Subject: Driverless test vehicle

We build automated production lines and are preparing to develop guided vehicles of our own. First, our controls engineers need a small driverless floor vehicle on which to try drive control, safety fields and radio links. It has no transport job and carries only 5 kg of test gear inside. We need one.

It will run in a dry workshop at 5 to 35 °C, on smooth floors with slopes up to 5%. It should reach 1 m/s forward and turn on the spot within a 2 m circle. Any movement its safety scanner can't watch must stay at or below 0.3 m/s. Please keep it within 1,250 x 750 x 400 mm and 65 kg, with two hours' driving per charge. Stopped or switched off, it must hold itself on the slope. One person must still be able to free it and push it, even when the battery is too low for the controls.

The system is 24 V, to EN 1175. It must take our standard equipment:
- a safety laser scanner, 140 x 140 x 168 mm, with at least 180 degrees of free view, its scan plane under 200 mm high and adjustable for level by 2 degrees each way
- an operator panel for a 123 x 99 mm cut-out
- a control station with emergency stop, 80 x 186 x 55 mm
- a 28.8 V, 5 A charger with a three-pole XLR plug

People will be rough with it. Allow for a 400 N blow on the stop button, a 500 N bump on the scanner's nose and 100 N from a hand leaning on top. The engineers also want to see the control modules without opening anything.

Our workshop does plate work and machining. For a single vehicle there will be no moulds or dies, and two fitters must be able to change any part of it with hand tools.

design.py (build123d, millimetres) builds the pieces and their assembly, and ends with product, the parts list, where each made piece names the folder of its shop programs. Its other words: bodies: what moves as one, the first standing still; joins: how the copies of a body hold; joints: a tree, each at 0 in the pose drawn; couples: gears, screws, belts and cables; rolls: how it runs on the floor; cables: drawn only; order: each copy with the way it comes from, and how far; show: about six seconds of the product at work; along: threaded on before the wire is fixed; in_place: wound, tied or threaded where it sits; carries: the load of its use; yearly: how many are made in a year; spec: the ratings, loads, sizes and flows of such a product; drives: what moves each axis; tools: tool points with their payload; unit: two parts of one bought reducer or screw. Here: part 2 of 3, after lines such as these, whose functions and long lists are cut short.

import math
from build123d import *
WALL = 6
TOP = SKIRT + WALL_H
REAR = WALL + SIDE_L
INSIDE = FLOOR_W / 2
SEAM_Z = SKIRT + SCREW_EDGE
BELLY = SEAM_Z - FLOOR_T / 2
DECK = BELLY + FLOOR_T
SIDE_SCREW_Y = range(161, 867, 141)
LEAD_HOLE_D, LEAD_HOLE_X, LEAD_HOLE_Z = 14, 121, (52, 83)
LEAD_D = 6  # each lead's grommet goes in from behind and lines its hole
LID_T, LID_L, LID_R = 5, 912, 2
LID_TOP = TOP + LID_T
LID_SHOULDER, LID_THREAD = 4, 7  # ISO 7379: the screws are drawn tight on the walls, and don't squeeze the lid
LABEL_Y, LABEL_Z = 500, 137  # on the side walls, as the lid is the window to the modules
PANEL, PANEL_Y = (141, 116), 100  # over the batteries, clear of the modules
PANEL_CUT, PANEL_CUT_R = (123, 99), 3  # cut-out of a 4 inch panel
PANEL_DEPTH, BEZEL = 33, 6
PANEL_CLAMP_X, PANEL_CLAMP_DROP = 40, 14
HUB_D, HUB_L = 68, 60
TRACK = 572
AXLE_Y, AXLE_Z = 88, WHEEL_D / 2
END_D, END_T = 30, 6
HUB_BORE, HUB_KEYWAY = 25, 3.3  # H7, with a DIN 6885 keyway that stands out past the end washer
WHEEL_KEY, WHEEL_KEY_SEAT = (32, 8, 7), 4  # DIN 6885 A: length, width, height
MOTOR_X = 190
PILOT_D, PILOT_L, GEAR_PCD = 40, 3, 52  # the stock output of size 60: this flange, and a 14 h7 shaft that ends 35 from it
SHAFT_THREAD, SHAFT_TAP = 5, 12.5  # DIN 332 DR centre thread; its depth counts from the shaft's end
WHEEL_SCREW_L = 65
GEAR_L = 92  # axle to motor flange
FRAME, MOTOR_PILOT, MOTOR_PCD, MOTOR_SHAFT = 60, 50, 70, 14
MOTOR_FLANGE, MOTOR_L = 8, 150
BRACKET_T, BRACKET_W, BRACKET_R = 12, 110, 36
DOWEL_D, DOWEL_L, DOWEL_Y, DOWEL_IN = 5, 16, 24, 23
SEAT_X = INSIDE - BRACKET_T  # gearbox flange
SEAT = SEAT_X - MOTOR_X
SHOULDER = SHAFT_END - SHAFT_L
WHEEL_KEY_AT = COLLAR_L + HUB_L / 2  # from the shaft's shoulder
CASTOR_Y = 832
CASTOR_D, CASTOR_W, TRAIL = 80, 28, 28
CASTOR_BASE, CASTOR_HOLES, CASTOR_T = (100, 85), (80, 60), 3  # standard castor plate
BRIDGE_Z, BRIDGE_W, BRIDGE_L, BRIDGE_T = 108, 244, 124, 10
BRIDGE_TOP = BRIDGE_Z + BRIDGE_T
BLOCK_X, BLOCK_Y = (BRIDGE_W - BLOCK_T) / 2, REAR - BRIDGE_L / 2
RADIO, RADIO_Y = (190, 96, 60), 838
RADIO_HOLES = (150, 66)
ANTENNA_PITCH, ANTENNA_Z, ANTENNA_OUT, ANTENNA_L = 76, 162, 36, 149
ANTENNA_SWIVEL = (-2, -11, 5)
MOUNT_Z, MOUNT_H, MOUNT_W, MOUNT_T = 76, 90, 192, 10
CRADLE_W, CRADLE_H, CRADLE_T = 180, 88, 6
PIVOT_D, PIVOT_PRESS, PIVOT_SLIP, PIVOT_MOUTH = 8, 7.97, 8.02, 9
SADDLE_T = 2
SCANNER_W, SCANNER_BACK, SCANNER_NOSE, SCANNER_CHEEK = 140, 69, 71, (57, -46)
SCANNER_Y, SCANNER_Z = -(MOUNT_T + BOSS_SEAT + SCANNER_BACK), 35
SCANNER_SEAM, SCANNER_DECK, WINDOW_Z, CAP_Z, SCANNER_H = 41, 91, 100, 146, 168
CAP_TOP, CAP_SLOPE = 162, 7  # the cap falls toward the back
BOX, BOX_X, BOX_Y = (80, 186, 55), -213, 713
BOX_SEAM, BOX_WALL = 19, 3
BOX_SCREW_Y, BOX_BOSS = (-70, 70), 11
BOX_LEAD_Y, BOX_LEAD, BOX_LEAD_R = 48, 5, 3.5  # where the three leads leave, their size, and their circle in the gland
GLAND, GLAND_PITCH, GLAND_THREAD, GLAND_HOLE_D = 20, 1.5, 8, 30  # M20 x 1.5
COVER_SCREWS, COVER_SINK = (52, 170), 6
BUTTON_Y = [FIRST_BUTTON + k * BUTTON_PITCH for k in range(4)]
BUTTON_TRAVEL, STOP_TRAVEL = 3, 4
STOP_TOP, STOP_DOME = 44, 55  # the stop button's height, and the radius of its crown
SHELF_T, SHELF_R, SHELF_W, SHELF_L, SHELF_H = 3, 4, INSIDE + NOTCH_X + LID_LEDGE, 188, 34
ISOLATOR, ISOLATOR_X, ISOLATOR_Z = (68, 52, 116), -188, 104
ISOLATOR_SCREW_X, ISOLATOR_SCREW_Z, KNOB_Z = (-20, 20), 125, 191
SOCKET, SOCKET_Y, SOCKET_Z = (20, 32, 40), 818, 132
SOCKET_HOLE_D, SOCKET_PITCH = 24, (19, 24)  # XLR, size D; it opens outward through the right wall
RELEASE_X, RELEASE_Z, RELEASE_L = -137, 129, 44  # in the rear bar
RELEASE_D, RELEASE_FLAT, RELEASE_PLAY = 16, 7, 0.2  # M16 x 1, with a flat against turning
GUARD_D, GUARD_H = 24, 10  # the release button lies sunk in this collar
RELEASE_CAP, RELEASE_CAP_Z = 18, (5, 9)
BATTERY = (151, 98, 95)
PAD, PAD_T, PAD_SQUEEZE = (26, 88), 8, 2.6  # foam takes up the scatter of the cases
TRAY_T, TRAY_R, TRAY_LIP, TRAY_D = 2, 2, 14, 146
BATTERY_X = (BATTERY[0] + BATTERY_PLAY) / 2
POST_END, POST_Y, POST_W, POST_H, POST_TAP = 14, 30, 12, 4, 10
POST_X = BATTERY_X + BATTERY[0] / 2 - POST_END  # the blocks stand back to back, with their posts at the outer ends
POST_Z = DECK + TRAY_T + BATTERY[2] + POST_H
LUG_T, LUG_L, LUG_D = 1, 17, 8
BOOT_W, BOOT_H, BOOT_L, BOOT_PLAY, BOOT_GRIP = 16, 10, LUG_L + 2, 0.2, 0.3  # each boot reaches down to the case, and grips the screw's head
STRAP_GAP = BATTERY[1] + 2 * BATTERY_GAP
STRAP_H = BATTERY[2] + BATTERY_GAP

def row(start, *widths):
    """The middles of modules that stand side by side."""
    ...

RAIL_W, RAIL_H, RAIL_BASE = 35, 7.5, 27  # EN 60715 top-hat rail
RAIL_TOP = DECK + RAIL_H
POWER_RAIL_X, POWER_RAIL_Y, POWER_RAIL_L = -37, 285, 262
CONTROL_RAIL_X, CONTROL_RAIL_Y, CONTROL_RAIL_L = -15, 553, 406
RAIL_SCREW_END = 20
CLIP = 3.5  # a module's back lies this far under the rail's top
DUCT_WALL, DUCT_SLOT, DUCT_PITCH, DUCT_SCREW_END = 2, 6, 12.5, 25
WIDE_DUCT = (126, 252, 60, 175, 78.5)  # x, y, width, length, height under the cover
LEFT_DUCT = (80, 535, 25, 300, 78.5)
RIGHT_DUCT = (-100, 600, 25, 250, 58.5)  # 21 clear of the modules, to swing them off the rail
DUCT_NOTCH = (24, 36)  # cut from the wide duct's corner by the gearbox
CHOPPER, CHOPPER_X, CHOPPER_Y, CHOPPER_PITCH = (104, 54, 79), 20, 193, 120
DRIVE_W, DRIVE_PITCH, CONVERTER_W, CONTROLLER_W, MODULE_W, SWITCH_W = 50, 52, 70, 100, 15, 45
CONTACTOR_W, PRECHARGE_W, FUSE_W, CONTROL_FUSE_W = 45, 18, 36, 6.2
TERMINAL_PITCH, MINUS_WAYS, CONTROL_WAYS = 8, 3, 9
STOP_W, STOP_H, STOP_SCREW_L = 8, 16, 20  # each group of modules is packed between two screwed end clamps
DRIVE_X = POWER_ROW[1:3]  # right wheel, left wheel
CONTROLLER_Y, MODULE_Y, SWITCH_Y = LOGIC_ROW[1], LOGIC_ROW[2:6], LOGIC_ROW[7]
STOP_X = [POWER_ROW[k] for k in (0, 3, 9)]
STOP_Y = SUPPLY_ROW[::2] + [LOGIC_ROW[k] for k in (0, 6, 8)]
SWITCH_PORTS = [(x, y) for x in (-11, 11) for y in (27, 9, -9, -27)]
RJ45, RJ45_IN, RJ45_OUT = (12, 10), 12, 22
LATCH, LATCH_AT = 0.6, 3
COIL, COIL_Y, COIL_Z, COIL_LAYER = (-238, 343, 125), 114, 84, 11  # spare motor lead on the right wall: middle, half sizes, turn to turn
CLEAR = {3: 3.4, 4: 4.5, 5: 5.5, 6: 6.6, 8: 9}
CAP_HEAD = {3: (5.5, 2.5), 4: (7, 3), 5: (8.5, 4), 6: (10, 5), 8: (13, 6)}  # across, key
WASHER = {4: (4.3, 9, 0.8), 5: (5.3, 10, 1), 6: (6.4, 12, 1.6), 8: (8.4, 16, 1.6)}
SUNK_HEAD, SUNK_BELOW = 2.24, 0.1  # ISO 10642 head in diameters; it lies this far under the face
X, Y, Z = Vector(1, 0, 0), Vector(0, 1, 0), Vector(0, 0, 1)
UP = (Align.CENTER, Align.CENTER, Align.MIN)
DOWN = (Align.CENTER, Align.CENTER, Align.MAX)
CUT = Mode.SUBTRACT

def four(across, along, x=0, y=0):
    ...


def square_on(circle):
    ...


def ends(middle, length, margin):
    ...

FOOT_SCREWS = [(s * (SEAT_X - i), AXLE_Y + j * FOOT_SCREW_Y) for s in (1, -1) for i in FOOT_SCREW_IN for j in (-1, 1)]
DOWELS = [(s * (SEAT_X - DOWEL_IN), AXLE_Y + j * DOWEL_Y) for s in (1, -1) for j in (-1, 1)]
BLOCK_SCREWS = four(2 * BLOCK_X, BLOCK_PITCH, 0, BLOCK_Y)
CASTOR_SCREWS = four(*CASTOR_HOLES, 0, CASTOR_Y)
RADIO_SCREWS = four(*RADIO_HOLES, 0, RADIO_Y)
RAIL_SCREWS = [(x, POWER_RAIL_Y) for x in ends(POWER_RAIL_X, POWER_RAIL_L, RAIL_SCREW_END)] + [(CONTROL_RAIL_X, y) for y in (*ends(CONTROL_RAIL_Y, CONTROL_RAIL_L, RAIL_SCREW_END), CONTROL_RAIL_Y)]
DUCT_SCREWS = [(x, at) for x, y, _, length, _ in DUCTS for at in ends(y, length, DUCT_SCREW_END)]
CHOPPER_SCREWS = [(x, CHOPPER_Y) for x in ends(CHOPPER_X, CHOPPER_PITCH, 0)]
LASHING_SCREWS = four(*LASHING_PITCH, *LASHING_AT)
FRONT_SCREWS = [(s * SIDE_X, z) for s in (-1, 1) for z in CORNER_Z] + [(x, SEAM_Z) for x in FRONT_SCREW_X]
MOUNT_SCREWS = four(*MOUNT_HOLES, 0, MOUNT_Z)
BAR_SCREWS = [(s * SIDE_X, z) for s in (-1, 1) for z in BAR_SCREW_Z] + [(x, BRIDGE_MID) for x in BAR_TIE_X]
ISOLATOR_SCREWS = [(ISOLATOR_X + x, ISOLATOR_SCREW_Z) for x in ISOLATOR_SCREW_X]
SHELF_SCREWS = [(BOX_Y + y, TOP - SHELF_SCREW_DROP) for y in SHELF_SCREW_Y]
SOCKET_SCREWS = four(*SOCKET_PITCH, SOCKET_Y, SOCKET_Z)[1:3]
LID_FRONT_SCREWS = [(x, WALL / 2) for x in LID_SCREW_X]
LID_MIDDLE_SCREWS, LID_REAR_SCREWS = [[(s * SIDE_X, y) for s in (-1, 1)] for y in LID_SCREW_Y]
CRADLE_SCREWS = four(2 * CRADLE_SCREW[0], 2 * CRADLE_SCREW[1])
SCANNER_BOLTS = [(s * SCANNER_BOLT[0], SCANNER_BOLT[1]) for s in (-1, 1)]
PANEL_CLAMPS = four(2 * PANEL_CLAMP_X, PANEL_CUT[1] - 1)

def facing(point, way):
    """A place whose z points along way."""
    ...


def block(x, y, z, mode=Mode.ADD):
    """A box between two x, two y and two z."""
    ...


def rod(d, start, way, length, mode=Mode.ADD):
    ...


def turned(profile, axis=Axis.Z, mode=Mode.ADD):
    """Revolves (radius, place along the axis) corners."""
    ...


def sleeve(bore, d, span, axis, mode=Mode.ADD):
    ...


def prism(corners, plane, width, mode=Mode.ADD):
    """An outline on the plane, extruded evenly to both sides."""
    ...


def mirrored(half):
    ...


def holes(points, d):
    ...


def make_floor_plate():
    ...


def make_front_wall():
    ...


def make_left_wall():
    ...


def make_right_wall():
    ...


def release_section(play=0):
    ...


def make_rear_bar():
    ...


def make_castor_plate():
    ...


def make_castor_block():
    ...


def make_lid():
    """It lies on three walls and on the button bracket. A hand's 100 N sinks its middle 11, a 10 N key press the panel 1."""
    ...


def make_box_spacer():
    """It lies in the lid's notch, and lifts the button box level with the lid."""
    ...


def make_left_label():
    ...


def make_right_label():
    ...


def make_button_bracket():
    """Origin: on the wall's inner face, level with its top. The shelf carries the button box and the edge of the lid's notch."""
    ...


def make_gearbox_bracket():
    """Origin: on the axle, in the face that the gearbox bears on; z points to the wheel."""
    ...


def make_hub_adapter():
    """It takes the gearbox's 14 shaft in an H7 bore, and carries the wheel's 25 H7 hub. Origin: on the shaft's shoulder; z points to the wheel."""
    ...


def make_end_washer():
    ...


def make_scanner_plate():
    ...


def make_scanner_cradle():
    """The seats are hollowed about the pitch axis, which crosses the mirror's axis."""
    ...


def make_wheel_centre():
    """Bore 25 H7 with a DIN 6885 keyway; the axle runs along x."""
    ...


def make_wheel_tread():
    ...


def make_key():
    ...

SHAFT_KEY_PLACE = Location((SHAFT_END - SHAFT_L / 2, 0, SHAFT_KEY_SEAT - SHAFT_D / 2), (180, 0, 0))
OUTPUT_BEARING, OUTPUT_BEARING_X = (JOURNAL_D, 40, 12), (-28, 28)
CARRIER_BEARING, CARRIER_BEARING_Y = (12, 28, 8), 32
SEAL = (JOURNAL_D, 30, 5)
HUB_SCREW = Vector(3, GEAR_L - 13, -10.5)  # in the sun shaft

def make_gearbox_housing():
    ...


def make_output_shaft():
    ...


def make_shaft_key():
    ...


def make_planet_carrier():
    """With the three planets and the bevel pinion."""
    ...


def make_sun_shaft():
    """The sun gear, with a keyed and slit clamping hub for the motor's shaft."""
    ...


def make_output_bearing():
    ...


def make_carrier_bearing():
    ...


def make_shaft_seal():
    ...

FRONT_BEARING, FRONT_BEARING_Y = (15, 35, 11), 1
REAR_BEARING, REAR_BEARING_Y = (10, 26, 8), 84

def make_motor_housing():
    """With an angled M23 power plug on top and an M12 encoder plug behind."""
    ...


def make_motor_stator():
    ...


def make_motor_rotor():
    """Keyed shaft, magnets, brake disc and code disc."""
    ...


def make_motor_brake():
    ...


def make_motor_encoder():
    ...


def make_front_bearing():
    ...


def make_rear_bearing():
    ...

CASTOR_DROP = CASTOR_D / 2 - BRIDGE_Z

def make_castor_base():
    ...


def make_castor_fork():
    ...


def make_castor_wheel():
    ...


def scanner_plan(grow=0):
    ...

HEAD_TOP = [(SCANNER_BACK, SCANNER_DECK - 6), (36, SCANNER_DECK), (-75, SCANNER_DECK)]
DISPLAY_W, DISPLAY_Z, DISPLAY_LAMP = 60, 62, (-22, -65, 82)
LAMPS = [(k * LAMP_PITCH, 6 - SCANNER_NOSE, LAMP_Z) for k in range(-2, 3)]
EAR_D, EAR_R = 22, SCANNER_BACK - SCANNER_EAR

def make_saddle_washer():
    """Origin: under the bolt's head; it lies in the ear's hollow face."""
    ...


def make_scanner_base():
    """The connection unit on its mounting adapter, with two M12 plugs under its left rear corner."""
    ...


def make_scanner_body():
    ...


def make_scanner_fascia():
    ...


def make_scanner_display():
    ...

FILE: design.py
def make_scanner_lamp():
    with BuildPart() as lamp:
        Cylinder(2.5, 5, align=UP)
        fillet(lamp.edges().sort_by(Axis.Z)[-1], 1.5)
    return lamp.part


def make_scanner_hood():
    with BuildPart() as hood:
        loft([Pos(0, 0, SCANNER_DECK) * scanner_plan(), Pos(0, 0, SCANNER_DECK + 5) * scanner_plan(-4)])
        extrude(Pos(0, 0, SCANNER_DECK) * scanner_plan(), -6)
        prism(HEAD_TOP + [(-75, 0), (SCANNER_BACK, 0)], Plane.YZ, 2 * SCANNER_W, CUT)
        prism([(SCANNER_BACK, SCANNER_DECK - 3), (SCANNER_BACK, SCANNER_H), (30, SCANNER_DECK + 5)], Plane.YZ, 2 * SCANNER_W, CUT)
        turned([(0, SCANNER_DECK), (61, SCANNER_DECK), (61, SCANNER_DECK + 6), (58, WINDOW_Z), (0, WINDOW_Z)])
        with Locations((0, 0, SCANNER_DECK + 1)), PolarLocations(72, 4, 225, 90, endpoint=True):  # marks on the brim
            Box(20, 0.8, 6, align=UP, mode=CUT)
        Hole(45)
    return hood.part


def make_scanner_window():
    with BuildPart() as window:
        turned([(52, WINDOW_Z), (55, WINDOW_Z), (52, CAP_Z), (49, CAP_Z)])
    return window.part


CAP_FACE = Location((0, 0, CAP_TOP), (-CAP_SLOPE, 0, 0))


def make_scanner_cap():
    with BuildPart() as cap:
        turned([(0, CAP_Z + 6), (48, CAP_Z + 6), (48, CAP_Z), (58, CAP_Z), (58, CAP_Z + 3), (55, SCANNER_H + 2), (0, SCANNER_H + 2)])
        split(bisect_by=Plane(CAP_FACE), keep=Keep.BOTTOM)
        with BuildSketch(Plane(CAP_FACE)):
            Circle(53.5)
            Circle(52.5, mode=CUT)
            Circle(15)
            with Locations((20, -24)):
                Rectangle(1, 50)
        extrude(amount=-1, mode=CUT)
    return cap.part


def make_scanner_plug():
    with BuildPart() as plug:
        Cylinder(15, 3, align=UP)
        fillet(plug.edges().sort_by(Axis.Z)[-1], 0.8)
    return plug.part


def make_mirror_motor():
    with BuildPart() as motor:
        sleeve(6.05, 40, (SCANNER_DECK - 16, SCANNER_DECK), Axis.Z)
        sleeve(6.05, 24, (SCANNER_DECK - 12, SCANNER_DECK - 4), Axis.Z, CUT)
    return motor.part


def make_scanner_mirror():
    with BuildPart() as mirror_:
        rod(6, (0, 0, SCANNER_DECK - 15), Z, 30)
        rod(23, (0, 0, SCANNER_DECK - 11.95), Z, 7.9)
        rod(80, (0, 0, SCANNER_DECK + 3), Z, 1)
        rod(20, (0, 0, SCANNER_DECK + 3), Z, 14)
        prism([(-18, 105), (10, 105), (20, 139), (18, 141)], Plane.YZ, 40)
    return mirror_.part


# ================================================================ button box, bought
# Origin: the middle of its underside.
def box_blank():
    width, length, height = BOX
    with BuildPart() as blank:
        with BuildSketch(Plane.XZ) as section:
            Polygon(*mirrored([(width / 2, 0), (width / 2, height - 17), (width / 2 - 5, height)]), align=None)
            fillet(section.vertices().group_by(Axis.Y)[1], 50)
            fillet(section.vertices().group_by(Axis.Y)[-1], 3)
        extrude(amount=length / 2, both=True)
        fillet(blank.faces().filter_by(Axis.Y).edges().filter_by(lambda e: e.center().Z > 0), 2)
        block(ends(0, width, BOX_WALL + 3), ends(0, length, 14), (6, height - BOX_WALL), CUT)
    return blank.part


def box_lower():
    """What belongs to the base: all under the seam, and an arch at each end."""
    width, length, _ = BOX
    with BuildPart() as lower:
        block((-width, width), (-length, length), (0, BOX_SEAM))
        for s in (-1, 1):
            rod(width, (0, s * length / 2, BOX_SEAM + 18 - width / 2), -s * Y, BOX_WALL)
    return lower.part


def make_box_base():
    with BuildPart() as base:
        add(box_blank())
        add(box_lower(), mode=Mode.INTERSECT)
        for s in (-1, 1):
            rod(25, (0, s * BOX[1] / 2, BOX_SEAM), -s * Y, 1, CUT)  # M25 and M20 knock-outs
            rod(20, (0, s * BOX[1] / 2, BOX_SEAM), -s * Y, 2, CUT)
        for y in BOX_SCREW_Y:
            rod(10, (0, y, 0), Z, BOX_BOSS)
            rod(4, (0, y, 0), Z, BOX_BOSS, CUT)
        for x, y in four(*COVER_SCREWS):
            rod(4, (x, y, BOX_SEAM), -Z, 14, CUT)
        rod(GLAND, (0, BOX_LEAD_Y, 0), Z, 6, CUT)
    return base.part


def make_box_cover():
    with BuildPart() as cover:
        add(box_blank())
        add(box_lower(), mode=CUT)
        holes([(0, y) for y in BUTTON_Y], 22.3)
        with Locations(*[(x, y, BOX[2]) for x, y in four(*COVER_SCREWS)]):
            CounterBoreHole(CLEAR[4] / 2, 3.8, COVER_SINK)
    return cover.part


GLAND_WAYS = [(X * BOX_LEAD_R).rotate(Axis.Z, angle) for angle in (0, 240, 120)]  # signals; to and from the stop button's third contact


def make_cable_gland():
    """Origin: in the box's underside."""
    with BuildPart() as gland:
        turned([(0, GLAND_THREAD), (GLAND / 2, GLAND_THREAD), (GLAND / 2, -7), (12, -7), (12, -20), (8.5, -26), (0, -26)])
        with BuildSketch():
            RegularPolygon(12, 6, major_radius=False)
        extrude(amount=-4)
        holes(GLAND_WAYS, BOX_LEAD)
    return gland.part


LEGEND_T = 1.5


def make_legend_holder():
    with BuildPart() as holder:
        Cylinder(15, LEGEND_T, align=UP)
        block((-33, 0), (-15, 15), (0, LEGEND_T))
        block((-33, -15.5), (-15, 15), (0, 3))
        block((-31.5, -16.5), (-13.5, 13.5), (2, 3), CUT)
        Hole(22.3 / 2)
    return holder.part


def make_legend_card():
    with BuildPart() as card:
        block((-31.5, -16.5), (-13.5, 13.5), (2, 3))
    return card.part


def contact_block():
    rod(22.2, (0, 0, -BOX_WALL), Z, BOX_WALL + LEGEND_T)
    block((-15, 15), (-14, 14), (-40, -BOX_WALL))


def make_button_ring():
    with BuildPart() as ring:
        turned([(0, LEGEND_T), (14.8, LEGEND_T), (14.8, 5), (13.5, 10), (12.5, 11), (0, 11)])
        contact_block()
        rod(22.1, (0, 0, 11), -Z, 4 + BUTTON_TRAVEL, CUT)
        rod(8.1, (0, 0, 11), -Z, 30, CUT)
        rod(14.1, (0, 0, -10), -Z, 3 + BUTTON_TRAVEL, CUT)
    return ring.part


def make_button():
    with BuildPart() as button:
        rod(22, (0, 0, 7), Z, 4.5)
        fillet(button.edges().sort_by(Axis.Z)[-1], 1)
        rod(8, (0, 0, -13), Z, 20)
        rod(14, (0, 0, -10), -Z, 3)
    return button.part


def make_stop_base():
    with BuildPart() as base:
        rod(30, (0, 0, 0), Z, 6)
        contact_block()
        rod(8.1, (0, 0, 6), -Z, 26, CUT)
        rod(14.1, (0, 0, -10), -Z, 3 + STOP_TRAVEL, CUT)
    return base.part


def make_stop_collar():
    with BuildPart() as collar:
        sleeve(8.1, 32, (6, 30), Axis.Z)
    return collar.part


def make_stop_button():
    with BuildPart() as button:
        turned([(0, -13), (7, -13), (7, -10), (4, -10), (4, 30 + STOP_TRAVEL), (16.05, 30 + STOP_TRAVEL), (16.05, 11), (18.5, 11), (18.5, 33), (20, 35), (20, STOP_TOP + 1), (0, STOP_TOP + 1)])
        with Locations((0, 0, STOP_TOP - STOP_DOME)):
            Sphere(STOP_DOME, mode=Mode.INTERSECT)
        fillet(button.edges().filter_by(GeomType.CIRCLE).filter_by(lambda e: e.is_closed).sort_by(Axis.Z)[-1], 4)
        with Locations((0, 0, 33)), PolarLocations(20.5, 24):  # grip flutes under the head's rim
            Cylinder(1.2, 4, align=UP, mode=CUT)
    return button.part


# ================================================================ touch panel, radio, isolator, charge socket, brake release, bought
def rj45_socket(place):
    with Locations(place):
        Box(*RJ45, RJ45_IN, align=DOWN, mode=CUT)
        with Locations((0, 0, -LATCH_AT)):
            Box(4.2, RJ45[1] + 2 * LATCH + 0.2, 5, align=DOWN, mode=CUT)


def on_side(point, way):
    """A socket's place in an upright face."""
    return Location(Plane(point, x_dir=Z.cross(way), z_dir=way))


def make_rj45_plug():
    with BuildPart() as plug:
        Box(*RJ45, RJ45_IN, align=DOWN)
        prism([(RJ45[1] / 2, -LATCH_AT), (RJ45[1] / 2 + LATCH, -LATCH_AT), (RJ45[1] / 2, -LATCH_AT - 4)], Plane.YZ, 4)
        Box(RJ45[0] + 1, RJ45[1] + 2, 12, align=UP)
        with BuildSketch(Plane.XY.offset(12)):
            RectangleRounded(RJ45[0] + 1, RJ45[1] + 2, 2)
        with BuildSketch(Plane.XY.offset(RJ45_OUT)):
            RectangleRounded(8, 8, 3.5)
        loft()
    return plug.part


def make_cable_tie():
    with BuildPart() as tie:
        with BuildSketch():
            RectangleRounded(23.5, 25, 6)
            RectangleRounded(21.5, 23, 5, mode=CUT)
            with Locations((13, 0)):
                Rectangle(4, 5)
        extrude(amount=2, both=True)
    return tie.part


def make_lead_grommet():
    """Origin: in the wall's inner face. A pull on the lead presses its flange on the wall."""
    bore, shank, nose = LEAD_D / 2, LEAD_HOLE_D / 2 + 0.2, -WALL
    with BuildPart() as grommet:
        turned([(bore + 1, nose), (shank - 0.6, nose), (shank, nose + 1), (shank, 0), (10, 0), (10, 2), (bore + 1, 3), (bore, 3), (bore, nose + 1)])
    return grommet.part


def make_marker_sleeve():
    with BuildPart() as marker:
        sleeve(LEAD_D, LEAD_D + 1.6, (-10, 10), Axis.Z)
    return marker.part


SCREEN, SCREEN_Y = (97, 55), -9
PANEL_PORT = on_side((PANEL_CUT[0] / 2 - 0.5, 2, -21), X)
PANEL_SUPPLY = (PANEL_CUT[0] / 2 - 4, -28, -21)


def make_touch_panel():
    """Origin: on the lid's top."""
    with BuildPart() as panel:
        with BuildSketch():
            RectangleRounded(*PANEL, 3)
        extrude(amount=BEZEL)
        chamfer(panel.faces().sort_by(Axis.Z)[-1].edges(), 1.5)
        with BuildSketch():
            RectangleRounded(PANEL_CUT[0] - 1, PANEL_CUT[1] - 1, PANEL_CUT_R)
        extrude(amount=-PANEL_DEPTH)
        block(ends(0, PANEL[0], 9), ends(0, PANEL[1], 9), (BEZEL - 1, BEZEL), CUT)
        block(ends(0, SCREEN[0], 0), ends(SCREEN_Y, SCREEN[1], 0), (BEZEL - 3, BEZEL), CUT)
        with Locations((0, 0, -PANEL_DEPTH)), GridLocations(6, PANEL_CUT[1] - 1, 9, 2):
            Box(2.5, 4, 10, align=UP, mode=CUT)
        with Locations(*[(x, y, -PANEL_CLAMP_DROP) for x, y in PANEL_CLAMPS]):
            Box(10, 8, 4, mode=CUT)
        rj45_socket(PANEL_PORT)
        x, y, z = PANEL_SUPPLY
        block((x, PANEL_CUT[0]), ends(y, 11, 0), ends(z, 12, 0), CUT)
    return panel.part


def make_panel_keypad():
    with BuildPart() as keypad:
        block(ends(0, PANEL[0], 9), ends(0, PANEL[1], 9), (BEZEL - 1, BEZEL - 0.3))
        block(ends(0, SCREEN[0], 0), ends(SCREEN_Y, SCREEN[1], 0), (0, BEZEL), CUT)
        with BuildSketch(Plane.XY.offset(BEZEL - 0.3)), Locations((0, 36)), GridLocations(24, 0, 4, 1):
            RectangleRounded(13, 11, 1.5)
        extrude(amount=0.6)
    return keypad.part


def make_panel_screen():
    with BuildPart() as screen:
        block(ends(0, SCREEN[0], 0), ends(SCREEN_Y, SCREEN[1], 0), (BEZEL - 3, BEZEL - 1))
    return screen.part


def make_panel_clamp():
    """Origin: in the panel's side; its tongue hooks in there, and a set screw bears on the lid."""
    with BuildPart() as clamp:
        block((-5, 5), (-4, 0), (-2, 2))
        block((-7, 7), (0, 11), (-4, 4))
        holes([(0, 6)], 4)
    return clamp.part


RADIO_PORT = on_side((65, -RADIO[1] / 2, 30), -Y)
RADIO_SUPPLY = (-72, -RADIO[1] / 2 - 10, 30)
COAX_D, COAX_L = 6.35, 8  # R-SMA, 1/4-36


def make_radio():
    width, length, height = RADIO
    with BuildPart() as radio:
        Box(*RADIO, align=UP)
        chamfer(radio.edges().filter_by(Axis.Y).group_by(Axis.Z)[-1], 6)
        with Locations((0, 0, height)), GridLocations(12, 0, 14, 1):
            Box(6, length - 20, 4, align=DOWN, mode=CUT)
        for k in (-1, 0, 1):
            rod(COAX_D, (k * ANTENNA_PITCH, length / 2, ANTENNA_Z - BRIDGE_TOP), Y, COAX_L)
        for x, y in four(*RADIO_HOLES):
            rod(4, (x, y, 0), Z, 10, CUT)
        for y in ends(0, length, 6):  # seams of the end covers
            for s in (-1, 1):
                block((s * width / 2, s * (width / 2 - 0.6)), ends(y, 0.8, 0), (0, height), CUT)
        block((width / 2 - 1, width / 2), (-10, 14), (26, 38), CUT)  # service flap
        rj45_socket(RADIO_PORT)
        rod(14, RADIO_SUPPLY, Y, 10)
    return radio.part


def make_antenna():
    """Origin: in its coupling nut's face."""
    with BuildPart() as antenna:
        with Locations((0, ANTENNA_OUT, 0)):
            Sphere(6.5)
            Cylinder(6.2, 62, align=UP)
            with Locations((0, 0, 62)):
                Cone(6.2, 5, 12, align=UP)
            Cylinder(5, ANTENNA_L, align=UP)
        fillet(antenna.edges().sort_by(Axis.Z)[-1], 3)
        rod(11, (0, 0, 0), Y, ANTENNA_OUT)
        rod(COAX_D, (0, 0, 0), Y, COAX_L + 1, CUT)
        rod(2.5, (0, 0, 0), Y, ANTENNA_OUT, CUT)
    return antenna.part


GLAND_X, GLAND_L = (-15, 15), 12


def make_isolator():
    """Origin: the middle of its lower rear edge, on the rear bar."""
    width, depth, height = ISOLATOR
    with BuildPart() as case:
        block(ends(0, width, 0), (-depth, 0), (0, height))
        fillet(case.edges().filter_by(Axis.Y), 4)
        with BuildSketch(Plane.XZ.offset(depth)), Locations((0, height / 2)):  # the back lies sunk inside a rim
            RectangleRounded(width - 6, height - 6, 2)
        extrude(amount=-1.5, mode=CUT)
        for x in GLAND_X:
            rod(15, (x, -depth / 2, 0), -Z, GLAND_L)
        for x in ISOLATOR_SCREW_X:
            rod(4, (x, 0, ISOLATOR_SCREW_Z - ISOLATOR_Z), -Y, 12, CUT)
        rod(10.1, (0, 0, KNOB_Z - ISOLATOR_Z), -Y, 10, CUT)
        rod(20, (0, -10, KNOB_Z - ISOLATOR_Z), -Y, 4, CUT)
    return case.part


def make_isolator_shield():
    with BuildPart() as shield:
        turned([(5.05, 0), (38, 0), (38, 8), (34, 13), (5.05, 13)], Axis.Y)
    return shield.part


def make_isolator_handle():
    with BuildPart() as handle:
        turned([(0, -13.95), (9.9, -13.95), (9.9, -10.05), (5, -10.05), (5, 13.05), (20, 13.05), (19, 19), (0, 19)], Axis.Y)
        block((-5, 5), (19, 33), (-22, 26))
    return handle.part


def make_charge_socket():
    """Origin: on the wall's inner face."""
    # The XLR mouth (IEC 61076-2-103), with plus, minus and an inhibit pin, takes the plug from outside the vehicle
    thick, width, height = SOCKET
    mouth = Vector(-WALL - 1, 0, 0)
    with BuildPart() as socket:
        block((0, thick), ends(0, width, 0), ends(0, height, 0))
        chamfer(socket.edges().filter_by(Axis.Z), 1.5)
        rod(SOCKET_HOLE_D - 0.4, mouth, X, WALL + 1)
        turned([(7.85, mouth.X), (10.2, mouth.X), (9.65, mouth.X + 1), (9.65, mouth.X + 17), (7.85, mouth.X + 17)], Axis.X, CUT)
        for y, z in ((-4.05, 0), (4.05, 0), (0, -3.8)):
            rod(2.5, mouth + (0, y, z), X, 14, CUT)
        for y, z in SOCKET_SCREWS:
            rod(CLEAR[3], (0, y - SOCKET_Y, z - SOCKET_Z), X, thick, CUT)
    return socket.part


def make_release_switch():
    """Origin: in the rear bar's outer face; z points out."""
    barrel = release_section()
    with BuildPart() as switch:
        extrude(barrel, -RELEASE_L)
        turned([(0, 0), (GUARD_D / 2, 0), (GUARD_D / 2, GUARD_H - 1), (GUARD_D / 2 - 1, GUARD_H), (0, GUARD_H)])
        rod(RELEASE_CAP + 0.1, (0, 0, RELEASE_CAP_Z[0] - BUTTON_TRAVEL), Z, GUARD_H, CUT)
        rod(8.1, (0, 0, -4), Z, GUARD_H, CUT)
        rod(11, (0, 0, -4), -Z, 3 + BUTTON_TRAVEL, CUT)
    return switch.part


def make_release_button():
    under, face = RELEASE_CAP_Z
    with BuildPart() as button:
        turned([(0, -7), (5.4, -7), (5.4, -4), (4, -4), (4, under), (RELEASE_CAP / 2, under), (RELEASE_CAP / 2, face), (0, face)])
        fillet(button.edges().filter_by(GeomType.CIRCLE).sort_by(Axis.Z)[-1], 1)
    return button.part


RELEASE_NUT_T = 4


def make_release_nut():
    with BuildPart() as nut:
        with BuildSketch():
            RegularPolygon(9.5, 6, major_radius=False)
            Circle(RELEASE_D / 2, mode=CUT)
        extrude(amount=RELEASE_NUT_T)
    return nut.part


# ================================================================ battery, chopper, rails and ducts, bought
BATTERY_POSTS = [(POST_X - BATTERY_X, s * POST_Y, BATTERY[2] + POST_H) for s in (-1, 1)]


def make_battery():
    with BuildPart() as battery:
        Box(*BATTERY, align=UP)
        fillet(battery.edges().group_by(Axis.Z)[0] + battery.edges().filter_by(Axis.Z), 2.5)
        with Locations(*BATTERY_POSTS):
            Box(POST_W, POST_W, POST_H, align=DOWN)
            Hole(5 / 2, POST_TAP)
    return battery.part


def tongue(length):
    """An eye for an M5 screw, on z = 0; it runs along x."""
    Cylinder(5, LUG_T, align=UP)
    block((0, length), (-3.5, 3.5), (0, LUG_T))
    Hole(5.3 / 2)


def make_ring_lug():
    with BuildPart() as lug:
        tongue(10)
        rod(LUG_D, (LUG_L, 0, LUG_D / 2), -X, LUG_L - 7)
    return lug.part


FUSE_Y, FUSE_TOP, FUSE_WAY = (-10, 26), 9, 10
FUSE_WAY_X = row(BOOT_W / 2 + 1, FUSE_WAY, FUSE_WAY)


def post_fuse(ways):
    """Origin: on a plus post. The case lies on the battery, with a lid over each fuse."""
    with BuildPart() as holder:
        tongue(10)
        block((BOOT_W / 2, FUSE_WAY_X[ways - 1] + FUSE_WAY / 2 + 1), FUSE_Y, (-POST_H, FUSE_TOP))
        with Locations(*[(x, sum(FUSE_Y) / 2, FUSE_TOP) for x in FUSE_WAY_X[:ways]]):
            Box(FUSE_WAY - 1, 26, 3, align=UP)
    return holder.part


def make_terminal_fuse():
    return post_fuse(2)


def make_link_fuse():
    return post_fuse(1)


def post_cover(length):
    """Origin: on the post. It shuts in post, eye and screw."""
    room = POST_W + 2 * BOOT_PLAY
    with BuildPart() as cover:
        block((-BOOT_W / 2, length), ends(0, BOOT_W, 0), (-POST_H, BOOT_H))
        fillet(cover.edges().filter_by(Axis.Z).group_by(Axis.X)[0], 2)
        chamfer(cover.faces().sort_by(Axis.Z)[-1].edges(), 1)
        block(ends(0, room, 0), ends(0, room, 0), (-POST_H, LUG_T + BOOT_PLAY), CUT)
        block((0, min(length, LUG_L)), ends(0, LUG_D, -BOOT_PLAY), (-POST_H, LUG_T + BOOT_PLAY), CUT)
        rod(CAP_HEAD[5][0] - BOOT_GRIP, (0, 0, LUG_T), Z, 5 + BOOT_PLAY, CUT)
    return cover.part


def make_post_cap():
    """It ends against the fuse holder's case."""
    return post_cover(BOOT_W / 2)


def make_lug_boot():
    """It also covers the lug's barrel, and closes round the lead."""
    with BuildPart() as boot:
        add(post_cover(BOOT_L))
        block((POST_W / 2, LUG_L + BOOT_PLAY), ends(0, LUG_D, -BOOT_PLAY), (-POST_H, LUG_D + BOOT_PLAY), CUT)
        rod(5, (LUG_L, 0, LUG_D / 2), X, BOOT_L, CUT)
        block((LUG_L, BOOT_L), (-2, 2), (-POST_H, LUG_D / 2), CUT)
    return boot.part


CHOPPER_FOOT = 3
CHOPPER_TERMINALS, CHOPPER_TERMINAL_Y, CHOPPER_TERMINAL_Z = (20, 50), 35, 26


def make_brake_chopper():
    length, width, height = CHOPPER
    with BuildPart() as chopper:
        Box(*CHOPPER, align=UP)
        chamfer(chopper.edges().filter_by(Axis.Y).group_by(Axis.Z)[-1], 3)
        with Locations((0, 0, height)), GridLocations(0, 10, 1, 5):
            Box(length, 6, 14, align=DOWN, mode=CUT)
        Box(CHOPPER_PITCH + 12, width - 20, CHOPPER_FOOT, align=UP)
        holes([(x, 0) for x in ends(0, CHOPPER_PITCH, 0)], CLEAR[4])
        block(CHOPPER_TERMINALS, (0, CHOPPER_TERMINAL_Y), ends(CHOPPER_TERMINAL_Z, 14, 0))
        for s in (-1, 1):  # end plates with their screws
            block((s * length / 2, s * (length / 2 + 1.5)), ends(0, width, 0), (CHOPPER_FOOT, height - 10))
            for y, z in four(width - 10, height - 30, 0, height / 2 - 2):
                rod(6, (s * length / 2, y, z), s * X, 3.5)
    return chopper.part


def rail(length, *more_screws):
    foot = RAIL_BASE / 2
    with BuildPart() as hat:
        prism(mirrored([(foot, 0), (foot, RAIL_H - 1), (RAIL_W / 2, RAIL_H - 1), (RAIL_W / 2, RAIL_H), (foot - 1, RAIL_H), (foot - 1, 1)]), Plane.YZ, length)
        holes([(x, 0) for x in (*ends(0, length, RAIL_SCREW_END), *more_screws)], CLEAR[4])
    return hat.part


def make_power_rail():
    return rail(POWER_RAIL_L)


def make_control_rail():
    return rail(CONTROL_RAIL_L, 0)


def cut_corner(width, length, above, notch):
    if notch:
        block((width / 2 - notch[0], width), (-length, notch[1] - length / 2), (above, length), CUT)


def duct(width, length, height, notch=None):
    side = width / 2
    with BuildPart() as trough:
        prism(mirrored([(side, 0), (side, height - 3), (side + 0.6, height - 3), (side + 0.6, height - 2), (side, height), (side - DUCT_WALL, height), (side - DUCT_WALL, DUCT_WALL)]), Plane.XZ, length)
        with Locations((0, 0, 10)), GridLocations(0, DUCT_PITCH, 1, round(length / DUCT_PITCH) - 1):
            Box(2 * width, DUCT_SLOT, height, align=UP, mode=CUT)
        holes([(0, y) for y in ends(0, length, DUCT_SCREW_END)], CLEAR[4])
        cut_corner(width, length, 10, notch)
    return trough.part


def duct_cover(width, length, notch=None):
    side = width / 2
    with BuildPart() as cover:
        prism(mirrored([(side + 0.65, 0), (side + 0.65, -3.05), (side + 0.1, -3.05), (side + 0.1, -4), (side + 0.9, -6), (side + 1.7, -6), (side + 1.7, 1), (side + 1.2, 1.5)]), Plane.XZ, length)
        cut_corner(width, length, -10, notch)
    return cover.part


def make_wide_duct():
    return duct(*WIDE_DUCT[2:], DUCT_NOTCH)


def make_left_duct():
    return duct(*LEFT_DUCT[2:])


def make_right_duct():
    return duct(*RIGHT_DUCT[2:])


def make_wide_cover():
    return duct_cover(*WIDE_DUCT[2:4], DUCT_NOTCH)


def make_left_cover():
    return duct_cover(*LEFT_DUCT[2:4])


def make_right_cover():
    return duct_cover(*RIGHT_DUCT[2:4])


# ================================================================ rail modules, bought
# Origin: on the rail's top; x runs along the rail.
def module(width, side):
    """A case of that side view, whose foot clips under both lips of the rail."""
    lip = RAIL_W / 2
    prism(side, Plane.YZ, width)
    prism(mirrored([(lip + 0.4, -CLIP), (lip - 0.6, -1.8), (lip - 0.6, -1.05), (lip + 0.05, -1.05), (lip + 0.05, 0)]), Plane.YZ, width, CUT)


def stepped(half, shoulder, nose, height):
    return mirrored([(half, -CLIP), (half, shoulder), (nose, shoulder), (nose, height)])


def vents(place, count, pitch, length):
    with Locations(place), GridLocations(pitch, 0, count, 1):
        Box(pitch / 2, length, 1.5, align=DOWN, mode=CUT)


def make_end_clamp():
    """Its set screw bears on the rail's floor, and draws the feet up under the lips."""
    with BuildPart() as clamp:
        module(STOP_W, stepped(22, 8, 12, STOP_H))
        Hole(3 / 2)
    return clamp.part


DRIVE_FRONT, DRIVE_BACK, DRIVE_H, DRIVE_PLUG = -102, 23, 135, 12
DRIVE_MOTOR_Z, DRIVE_SAFE_Z, DRIVE_ENCODER_Z, DRIVE_BUS_Z, DRIVE_BRAKE_Z = 112, 80, 30, 62, 12
DRIVE_PORTS = [on_side((x, DRIVE_BACK, 92), Y) for x in (-9, 9)]


def make_servo_drive():
    """Made to stand side by side: air goes in at the front and back, and out at the top."""
    with BuildPart() as drive:
        module(DRIVE_W, [(DRIVE_FRONT, -CLIP), (DRIVE_BACK, -CLIP), (DRIVE_BACK, DRIVE_H), (DRIVE_FRONT + 14, DRIVE_H), (DRIVE_FRONT, DRIVE_H - 12)])
        module(DRIVE_PITCH, mirrored([(DRIVE_BACK, -CLIP), (DRIVE_BACK, 12)]))
        for s in (-1, 1):
            vents(on_side((s * DRIVE_W / 2, -45, 70), s * X), 13, 7, 90)
        vents(on_side((0, DRIVE_FRONT, 36), -Y), 6, 7, 60)
        vents(on_side((0, DRIVE_BACK, 116), Y), 6, 7, 26)
        block((-17, 9), (4, 17), (DRIVE_H, DRIVE_H + 0.6))
        block((-20, 20), (-80, -6), (DRIVE_H - 1, DRIVE_H), CUT)
        vents(Location((0, -43, DRIVE_H - 1)), 5, 7, 66)
        for z, width in ((DRIVE_MOTOR_Z, 38), (DRIVE_SAFE_Z, 28)):
            block(ends(0, width, 0), (DRIVE_FRONT - DRIVE_PLUG, DRIVE_FRONT), ends(z, 16, 0))
        for z, width in ((DRIVE_BRAKE_Z, 32), (DRIVE_ENCODER_Z, 30), (DRIVE_BUS_Z, 42)):
            block(ends(0, width, 0), (DRIVE_BACK, DRIVE_BACK + DRIVE_PLUG), ends(z, 14, 0))
        for port in DRIVE_PORTS:
            rj45_socket(port)
    return drive.part


def make_contactor():
    with BuildPart() as contactor:
        module(CONTACTOR_W, stepped(29, 55, 17, 73))
        for x, y in [(k * 11, s * 23) for k in (-1.5, -0.5, 0.5, 1.5) for s in (-1, 1)]:
            rod(6, (x, y, 55), -Z, 2, CUT)
    return contactor.part


def make_precharge_relay():
    with BuildPart() as relay:
        module(PRECHARGE_W, stepped(40, 44, 22, 62))
    return relay.part


def make_fuse_holder():
    with BuildPart() as holder:
        module(FUSE_W, stepped(40, 44, 22, 60))
        with Locations((0, -4, 60)), GridLocations(FUSE_W / 3, 0, 3, 1):
            Box(8, 30, 7, align=UP)
    return holder.part


def make_control_fuse():
    with BuildPart() as terminal:
        module(CONTROL_FUSE_W, stepped(28, 38, 8, 56))
    return terminal.part


def terminal_block(ways):
    with BuildPart() as terminals:
        module(ways * TERMINAL_PITCH - 0.1, mirrored([(28, -CLIP), (28, 34), (20, 42), (4, 42), (4, 38)]))
        with Locations((0, 0, 42)):
            with GridLocations(TERMINAL_PITCH, 24, ways, 2):
                Cylinder(2.5, 4, align=DOWN, mode=CUT)
            with GridLocations(TERMINAL_PITCH, 0, ways - 1, 1):
                Box(0.6, 56, 6, align=DOWN, mode=CUT)
    return terminals.part


def make_power_block():
    return terminal_block(MINUS_WAYS)


def make_control_block():
    return terminal_block(CONTROL_WAYS)


CONVERTER_PLUG = (22, -46, 122)


def make_converter():
    with BuildPart() as converter:
        module(CONVERTER_W, [(-54, -CLIP), (71, -CLIP), (71, 115), (63, 125), (-24, 125), (-34, 108), (-46, 108), (-54, 96)])
        for y in (-4, 8):
            vents(Location((4, y, 125)), 2, 10, 9)
        block((-12, 16), (44, 60), (125, 125.6))
        x, y, z = CONVERTER_PLUG
        block(ends(x, 22, 0), (y, -26), (106, z + 6))
        with Locations((x, y + 6, z + 6)), GridLocations(6, 0, 3, 1):  # terminal screws, sunk in their wells
            Cylinder(2.2, 2, align=DOWN, mode=CUT)
        vents(on_side((0, 71, 60), Y), 9, 7, 80)
    return converter.part


MODULE_SIDE = [(-67, -CLIP), (50, -CLIP), (50, 80), (-18, 80), (-18, 54), (-67, 46)]
CONTROLLER_PORTS = [on_side((-34, -18, z), -Y) for z in (70, 54)]


def make_controller():
    with BuildPart() as controller:
        module(CONTROLLER_W, [(-67, -CLIP), (50, -CLIP), (50, 80), (-58, 80), (-67, 70)])
        block((-50, -16), (-67, -18), (44, 80), CUT)
        block((-16.5, -15.5), (-67, 50), (79, 80), CUT)
        block((-40, -22), (38, 45), (80, 80.5))
        block((6, 22), (30, 44), (80, 80.5))
        with Locations((10, -12, 80)), GridLocations(6, 6, 3, 2):  # lamps
            Box(2, 2, 1, align=DOWN, mode=CUT)
        vents(on_side((0, 50, 45), Y), 13, 7, 50)
        for port in CONTROLLER_PORTS:
            rj45_socket(port)
    return controller.part


TERMINAL_X, TERMINAL_Y, TERMINAL_FLOOR = 3.5, range(-61, -24, 6), 44  # push-in terminals, wired from above
INPUT_PLUG_Y, INPUT_PLUG_Z = (50, 60), (57, 75)  # it stands above the right duct


def make_io_module():
    with BuildPart() as io:
        module(MODULE_W - 0.1, MODULE_SIDE)
        with Locations(*[(s * TERMINAL_X, y, TERMINAL_FLOOR) for s in (-1, 1) for y in TERMINAL_Y]):
            Box(4.5, 4.5, 12, align=UP, mode=CUT)
        block((-6.5, 6.5), INPUT_PLUG_Y, INPUT_PLUG_Z)
        block((-5.5, 5.5), (32, 44), (80, 80.5))
        with Locations((0, 6, 80)), GridLocations(6, 6, 2, 5):
            Box(2, 2, 1, align=DOWN, mode=CUT)
    return io.part


SWITCH_H = 87


def make_network_switch():
    with BuildPart() as switch:
        module(SWITCH_W, [(-55, -CLIP), (45, -CLIP), (45, SWITCH_H), (-55, SWITCH_H)])
        for x, y in SWITCH_PORTS:
            rj45_socket(Location((x, y, SWITCH_H)))
        block((-10, 10), (-53, -43), (SWITCH_H, SWITCH_H + 10))
        for y in (-44, -32):  # lamps
            rod(3, (-SWITCH_W / 2, y, SWITCH_H - 8), X, 1, CUT)
    return switch.part

# ================================================================ standard fasteners
def key_socket(top, key, depth):
    extrude(Pos(0, 0, top) * Face(Wire.make_polygon([(X * key / math.sqrt(3)).rotate(Axis.Z, 60 * k) for k in range(6)])), depth, dir=-Z, mode=CUT)


def shank(size, length):
    tip = min(0.12 * size, 0.6)
    return [(0, -length), (size / 2 - tip, -length), (size / 2, tip - length)]


def cap_screw(size, length):
    across, key = CAP_HEAD[size]
    with BuildPart() as screw:
        turned(shank(size, length) + [(size / 2, 0), (across / 2, 0), (across / 2, 0.9 * size), (0.45 * across, size), (0, size)])
        key_socket(size, key, 0.55 * size)
    return screw.part


def button_screw(size, length):
    with BuildPart() as screw:
        turned(shank(size, length) + [(size / 2, 0), (0.95 * size, 0), (0.95 * size, 0.08 * size), (0.86 * size, 0.22 * size), (0.4 * size, 0.55 * size), (0, 0.55 * size)])
        key_socket(0.55 * size, 0.625 * size, 0.35 * size)
    return screw.part


def sunk_screw(size, length):
    with BuildPart() as screw:
        turned(shank(size, length) + [(size / 2, (1 - SUNK_HEAD) * size / 2), (SUNK_HEAD * size / 2, 0), (0, 0)])
        key_socket(0, CAP_HEAD[size][1] - 1, 0.44 * size)
    return screw.part


def set_screw(size, length):
    with BuildPart() as screw:
        turned(shank(size, length) + [(size / 2, 0), (0, 0)])
        key_socket(0, size / 2, size / 2)
    return screw.part


def make_lid_screw():
    """Origin: under the head."""
    with BuildPart() as screw:
        turned(shank(3, LID_T + LID_THREAD) + [(1.5, -LID_T), (LID_SHOULDER / 2, -LID_T), (LID_SHOULDER / 2, 0), (3.5, 0), (3.5, 2.6), (3.1, 3), (0, 3)])
        key_socket(3, 2, 1.8)
    return screw.part


def washer(size):
    bore, d, thick = WASHER[size]
    with BuildPart() as ring:
        sleeve(bore, d, (0, thick), Axis.Z)
    return ring.part


def dowel(d, length):
    with BuildPart() as pin:
        Cylinder(d / 2, length, align=UP)
        chamfer(pin.edges().filter_by(GeomType.CIRCLE), d / 10)
    return pin.part


# ================================================================ places
SIDES = (1, -1)  # left, right
GEARBOXES = [Location((s * MOTOR_X, AXLE_Y, AXLE_Z), (0, 90 - 90 * s, 0)) for s in SIDES]
MOTORS = [Location((s * MOTOR_X, AXLE_Y + GEAR_L, AXLE_Z)) for s in SIDES]
HUBS = [Location((s * MOTOR_X, AXLE_Y, AXLE_Z), (0, -90, 0)) for s in SIDES]
WHEELS = [place * Pos(TRACK / 2 - MOTOR_X, 0, 0) for place in GEARBOXES]
CASTOR = Location((0, CASTOR_Y, BRIDGE_Z))
SCANNER = Location((0, SCANNER_Y, SCANNER_Z))
BUTTON_BOX = Location((BOX_X, BOX_Y, LID_TOP))
BUTTONS = [BUTTON_BOX * Pos(0, y, BOX[2]) for y in BUTTON_Y]
BOX_GLAND = BUTTON_BOX * Pos(0, BOX_LEAD_Y, 0)
TOUCH_PANEL = Location((0, PANEL_Y, LID_TOP))
CLAMPS = [TOUCH_PANEL * Location((x, y, -PANEL_CLAMP_DROP), (0, 0, 0 if y > 0 else 180)) for x, y in PANEL_CLAMPS]
RADIO_AT = Location((0, RADIO_Y, BRIDGE_TOP))
ANTENNAS = [Location(((k - 1) * ANTENNA_PITCH, RADIO_Y + RADIO[1] / 2, ANTENNA_Z), (0, swivel, 0)) for k, swivel in enumerate(ANTENNA_SWIVEL)]
KNOB = Location((ISOLATOR_X, REAR, KNOB_Z))
RELEASE = Location(Plane((RELEASE_X, REAR + WALL, RELEASE_Z), x_dir=-X, z_dir=Y))
# Each block has a fuse on its plus post and a lug on its minus post. The pack's plus and minus are the rear posts, and the series link joins the front ones.
POST_FUSES = [Location((s * POST_X, AXLE_Y + s * POST_Y, POST_Z), (0, 0, 90 + 90 * s)) for s in SIDES]  # pack plus, link
LUGS = [Location((s * POST_X, AXLE_Y - s * POST_Y, POST_Z), (0, 0, -90 * s)) for s in SIDES]  # link, pack minus


def on_power_rail(x):
    return Location((x, POWER_RAIL_Y, RAIL_TOP))


def on_control_rail(y):
    return Location((CONTROL_RAIL_X, y, RAIL_TOP), (0, 0, 90))


def upright(y):
    """A plate across the vehicle, its thickness toward the front."""
    return Location(Plane((0, y, 0), x_dir=X, z_dir=-Y))


def lengthwise(x):
    return Location(Plane((x, 0, 0), x_dir=Y, z_dir=X))


def over(places, size):
    """Screws on their washers."""
    return [place * Pos(0, 0, WASHER[size][2]) for place in places]


def on_coil(angle):
    """Round the bundle, at that angle from its top toward the rear."""
    across, up = [(half - COIL_LAYER / 2) * math.cos(math.pi / 10) for half in (COIL_Y, COIL_Z)]
    sin, cos = math.sin(math.radians(angle)), math.cos(math.radians(angle))
    return Location(Plane(Vector(COIL) + Vector(COIL_LAYER / 2, across * sin, up * cos), x_dir=X, z_dir=(0, across * cos, -up * sin)))


END_CLAMPS = [*map(on_power_rail, STOP_X), *map(on_control_rail, STOP_Y)]
PORTS = {
    "right drive in": on_power_rail(DRIVE_X[0]) * DRIVE_PORTS[1],
    "left drive out": on_power_rail(DRIVE_X[1]) * DRIVE_PORTS[0],
    "left drive in": on_power_rail(DRIVE_X[1]) * DRIVE_PORTS[1],
    "controller 1": on_control_rail(CONTROLLER_Y) * CONTROLLER_PORTS[0],
    "controller 2": on_control_rail(CONTROLLER_Y) * CONTROLLER_PORTS[1],
    "radio": RADIO_AT * RADIO_PORT,
    **{f"switch {k + 1}": on_control_rail(SWITCH_Y) * Pos(*SWITCH_PORTS[k], SWITCH_H) for k in range(4)},
    "panel": TOUCH_PANEL * PANEL_PORT,
}

if __name__ == "__main__":
    front_seats = [facing((x, 0, z), -Y) for x, z in FRONT_SCREWS]
    side_seats = [facing((s * (INSIDE + WALL), y, SEAM_Z), s * X) for s in SIDES for y in SIDE_SCREW_Y]
    bar_seats = [facing((x, REAR + WALL, z), Y) for x, z in BAR_SCREWS + ISOLATOR_SCREWS]
    wall_seats = front_seats + side_seats + bar_seats
    mount_seats = [facing((x, WALL, z), Y) for x, z in MOUNT_SCREWS]
    cradle_seats = [facing((x, -MOUNT_T - CRADLE_T, MOUNT_Z + z), -Y) for x, z in CRADLE_SCREWS]
    scanner_seats = [upright(SCANNER_Y + EAR_R - SADDLE_T) * Pos(x, MOUNT_Z + z) for x, z in SCANNER_BOLTS]
    bridge_seats = [facing((x, y, BRIDGE_TOP), Z) for x, y in BLOCK_SCREWS]
    castor_seats = [facing((x, y, BRIDGE_Z - CASTOR_T), -Z) for x, y in CASTOR_SCREWS]
    floor_seats = [Pos(x, y, DECK + t) for points, t in ((RAIL_SCREWS, 1), (CHOPPER_SCREWS, CHOPPER_FOOT), (DUCT_SCREWS, DUCT_WALL), (LASHING_SCREWS, 0)) for x, y in points]
    shelf_seats = [facing((SHELF_T - INSIDE, y, z), X) for y, z in SHELF_SCREWS]

    pad_z = DECK + TRAY_T + BATTERY[2] / 2
    strap_linings = [Pos(0, 0, DECK + TRAY_T + STRAP_H - PAD_T), *[Location(Plane((0, s * STRAP_GAP / 2, pad_z), x_dir=X, z_dir=-s * Y)) for s in (-1, 1)]]
    pad_seats = [Pos(s * BATTERY_X, AXLE_Y) * lining for s in SIDES for lining in strap_linings]

    def copies(piece, places):
        return [place * piece for place in places]

    assembly = Compound(children=[
        Location((0, 0, BELLY)) * make_floor_plate(),  # Floor plate-1
        upright(WALL) * make_front_wall(),  # Front wall-1
        lengthwise(INSIDE) * make_left_wall(),  # Left wall-1
        lengthwise(-INSIDE - WALL) * make_right_wall(),  # Right wall-1
        upright(REAR + WALL) * make_rear_bar(),  # Rear bar-1
        *copies(washer(4), wall_seats),  # Wall washer
        *copies(cap_screw(4, 16), over(wall_seats, 4)),  # Wall screw
        Location((0, 0, TOP)) * make_lid(),  # Lid-1
        *copies(make_lid_screw(), [Pos(x, y, LID_TOP) for x, y in LID_FRONT_SCREWS + LID_MIDDLE_SCREWS + LID_REAR_SCREWS]),  # Lid screw
        Location(Plane((INSIDE + WALL, LABEL_Y, LABEL_Z), x_dir=Y, z_dir=X)) * make_left_label(),  # Left label-1
        Location(Plane((-INSIDE - WALL, LABEL_Y, LABEL_Z), x_dir=-Y, z_dir=-X)) * make_right_label(),  # Right label-1

        *copies(dowel(DOWEL_D, DOWEL_L), [Pos(x, y, BELLY) for x, y in DOWELS]),  # Dowel
        *copies(make_gearbox_bracket(), [Location(Plane((s * SEAT_X, AXLE_Y, AXLE_Z), x_dir=s * Y, z_dir=s * X)) for s in SIDES]),  # Gearbox bracket
        *copies(sunk_screw(6, 16), [facing((x, y, BELLY + SUNK_BELOW), -Z) for x, y in FOOT_SCREWS]),  # Foot screw
        *copies(make_gearbox_housing(), GEARBOXES),  # Gearbox housing
        *copies(make_output_shaft(), GEARBOXES),  # Output shaft
        *copies(make_shaft_key(), [g * SHAFT_KEY_PLACE for g in GEARBOXES]),  # Shaft key
        *copies(make_output_bearing(), [g * facing((x, 0, 0), X) for g in GEARBOXES for x in OUTPUT_BEARING_X]),  # Output bearing
        *copies(make_shaft_seal(), [g * facing((SEAT + PILOT_L - SEAL[2], 0, 0), X) for g in GEARBOXES]),  # Shaft seal
        *copies(make_planet_carrier(), GEARBOXES),  # Planet carrier
        *copies(make_carrier_bearing(), [g * facing((0, CARRIER_BEARING_Y, 0), Y) for g in GEARBOXES]),  # Carrier bearing
        *copies(make_sun_shaft(), HUBS),  # Sun shaft
        *copies(cap_screw(3, 10), [h * facing(HUB_SCREW, X) for h in HUBS]),  # Hub screw
        *copies(cap_screw(5, 20), [g * facing((SEAT + BRACKET_T, u, v), X) for g in GEARBOXES for u, v in square_on(GEAR_PCD)]),  # Gearbox screw
        *copies(make_motor_housing(), MOTORS),  # Motor housing
        *copies(make_motor_stator(), MOTORS),  # Motor stator
        *copies(make_motor_rotor(), [h * Pos(0, GEAR_L, 0) for h in HUBS]),  # Motor rotor
        *copies(make_front_bearing(), [m * facing((0, FRONT_BEARING_Y, 0), Y) for m in MOTORS]),  # Front bearing
        *copies(make_rear_bearing(), [m * facing((0, REAR_BEARING_Y, 0), Y) for m in MOTORS]),  # Rear bearing
        *copies(make_motor_brake(), MOTORS),  # Motor brake
        *copies(make_motor_encoder(), MOTORS),  # Motor encoder
        *copies(cap_screw(4, 16), [m * facing((u, MOTOR_FLANGE, v), Y) for m in MOTORS for u, v in square_on(MOTOR_PCD)]),  # Motor screw
        *copies(make_hub_adapter(), [g * Location((SHOULDER, 0, 0), (0, 90, 0)) for g in GEARBOXES]),  # Hub adapter
        *copies(make_key(), [g * Pos(SHOULDER + WHEEL_KEY_AT, 0, HUB_BORE / 2 - WHEEL_KEY_SEAT) for g in GEARBOXES]),  # Key
        *copies(make_wheel_centre(), WHEELS),  # Wheel centre
        *copies(make_wheel_tread(), WHEELS),  # Wheel tread
        *copies(make_end_washer(), [w * facing((HUB_L / 2, 0, 0), X) for w in WHEELS]),  # End washer
        *copies(sunk_screw(SHAFT_THREAD, WHEEL_SCREW_L), [w * facing((HUB_L / 2 + END_T - SUNK_BELOW, 0, 0), X) for w in WHEELS]),  # Wheel screw

        *copies(make_castor_block(), [Location((s * BLOCK_X, BLOCK_Y, DECK), (0, 0, 90)) for s in SIDES]),  # Castor block
        *copies(sunk_screw(8, 25), [facing((x, y, BELLY + SUNK_BELOW), -Z) for x, y in BLOCK_SCREWS]),  # Block screw
        Location((0, 0, BRIDGE_Z)) * make_castor_plate(),  # Castor plate-1
        *copies(washer(8), bridge_seats),  # Bridge washer
        *copies(cap_screw(8, 25), over(bridge_seats, 8)),  # Bridge screw
        *copies(cap_screw(8, 12), castor_seats),  # Castor screw
        CASTOR * make_castor_base(),  # Castor base-1
        CASTOR * make_castor_fork(),  # Castor fork-1
        CASTOR * Pos(0, TRAIL, CASTOR_DROP) * make_castor_wheel(),  # Castor wheel-1
        RADIO_AT * make_radio(),  # Radio-1
        *copies(cap_screw(4, 16), [facing((x, y, BRIDGE_Z), -Z) for x, y in RADIO_SCREWS]),  # Radio screw
        *copies(make_antenna(), ANTENNAS),  # Antenna

        upright(0) * Pos(0, MOUNT_Z) * make_scanner_plate(),  # Scanner plate-1
        upright(0) * Pos(0, MOUNT_Z) * dowel(PIVOT_D, MOUNT_T + CRADLE_T),  # Pivot dowel-1
        upright(-MOUNT_T) * Pos(0, MOUNT_Z) * make_scanner_cradle(),  # Scanner cradle-1
        *copies(washer(6), mount_seats),  # Mount washer
        *copies(cap_screw(6, 16), over(mount_seats, 6)),  # Mount screw
        *copies(washer(5), cradle_seats),  # Cradle washer
        *copies(cap_screw(5, 16), over(cradle_seats, 5)),  # Cradle screw
        *copies(make_saddle_washer(), scanner_seats),  # Saddle washer
        *copies(cap_screw(6, 20), scanner_seats),  # Scanner bolt
        SCANNER * make_scanner_base(),  # Scanner base-1
        SCANNER * make_scanner_body(),  # Scanner body-1
        SCANNER * make_scanner_fascia(),  # Scanner fascia-1
        SCANNER * make_scanner_display(),  # Scanner display-1
        *copies(make_scanner_lamp(), [SCANNER * facing(lamp, -Y) for lamp in [*LAMPS, DISPLAY_LAMP]]),  # Scanner lamp
        SCANNER * make_scanner_hood(),  # Scanner hood-1
        SCANNER * make_scanner_window(),  # Scanner window-1
        SCANNER * make_scanner_cap(),  # Scanner cap-1
        SCANNER * CAP_FACE * Pos(0, 0, -1) * make_scanner_plug(),  # Scanner plug-1
        SCANNER * make_mirror_motor(),  # Mirror motor-1
        SCANNER * make_scanner_mirror(),  # Scanner mirror-1

        Location((-INSIDE, BOX_Y, TOP)) * make_button_bracket(),  # Button bracket-1
        Location((BOX_X, BOX_Y, TOP)) * make_box_spacer(),  # Box spacer-1
        *copies(cap_screw(4, 8), shelf_seats),  # Bracket screw
        *copies(cap_screw(4, 16), [BUTTON_BOX * facing((0, y, -LID_T - SHELF_T), -Z) for y in BOX_SCREW_Y]),  # Box screw
        BUTTON_BOX * make_box_base(),  # Box base-1
        BUTTON_BOX * make_box_cover(),  # Box cover-1
        *copies(cap_screw(4, 40), [BUTTON_BOX * Pos(x, y, BOX[2] - COVER_SINK) for x, y in four(*COVER_SCREWS)]),  # Cover screw
        BOX_GLAND * make_cable_gland(),  # Cable gland-1
        *copies(make_legend_holder(), BUTTONS[:3]),  # Legend holder
        *copies(make_legend_card(), BUTTONS[:3]),  # Legend card
        *copies(make_button_ring(), BUTTONS[:3]),  # Button ring
        BUTTONS[0] * make_button(),  # White button-1
        BUTTONS[1] * make_button(),  # Green button-1
        BUTTONS[2] * make_button(),  # Red button-1
        BUTTONS[3] * make_stop_base(),  # Stop base-1
        BUTTONS[3] * make_stop_collar(),  # Stop collar-1
        BUTTONS[3] * make_stop_button(),  # Stop button-1
        TOUCH_PANEL * make_touch_panel(),  # Touch panel-1
        TOUCH_PANEL * make_panel_keypad(),  # Panel keypad-1
        TOUCH_PANEL * make_panel_screen(),  # Panel screen-1
        *copies(make_panel_clamp(), CLAMPS),  # Panel clamp
        *copies(set_screw(4, 16), [c * facing((0, 6, PANEL_CLAMP_DROP - LID_T - 16), -Z) for c in CLAMPS]),  # Clamp screw
        Location((ISOLATOR_X, REAR, ISOLATOR_Z)) * make_isolator(),  # Isolator-1
        KNOB * make_isolator_shield(),  # Isolator shield-1
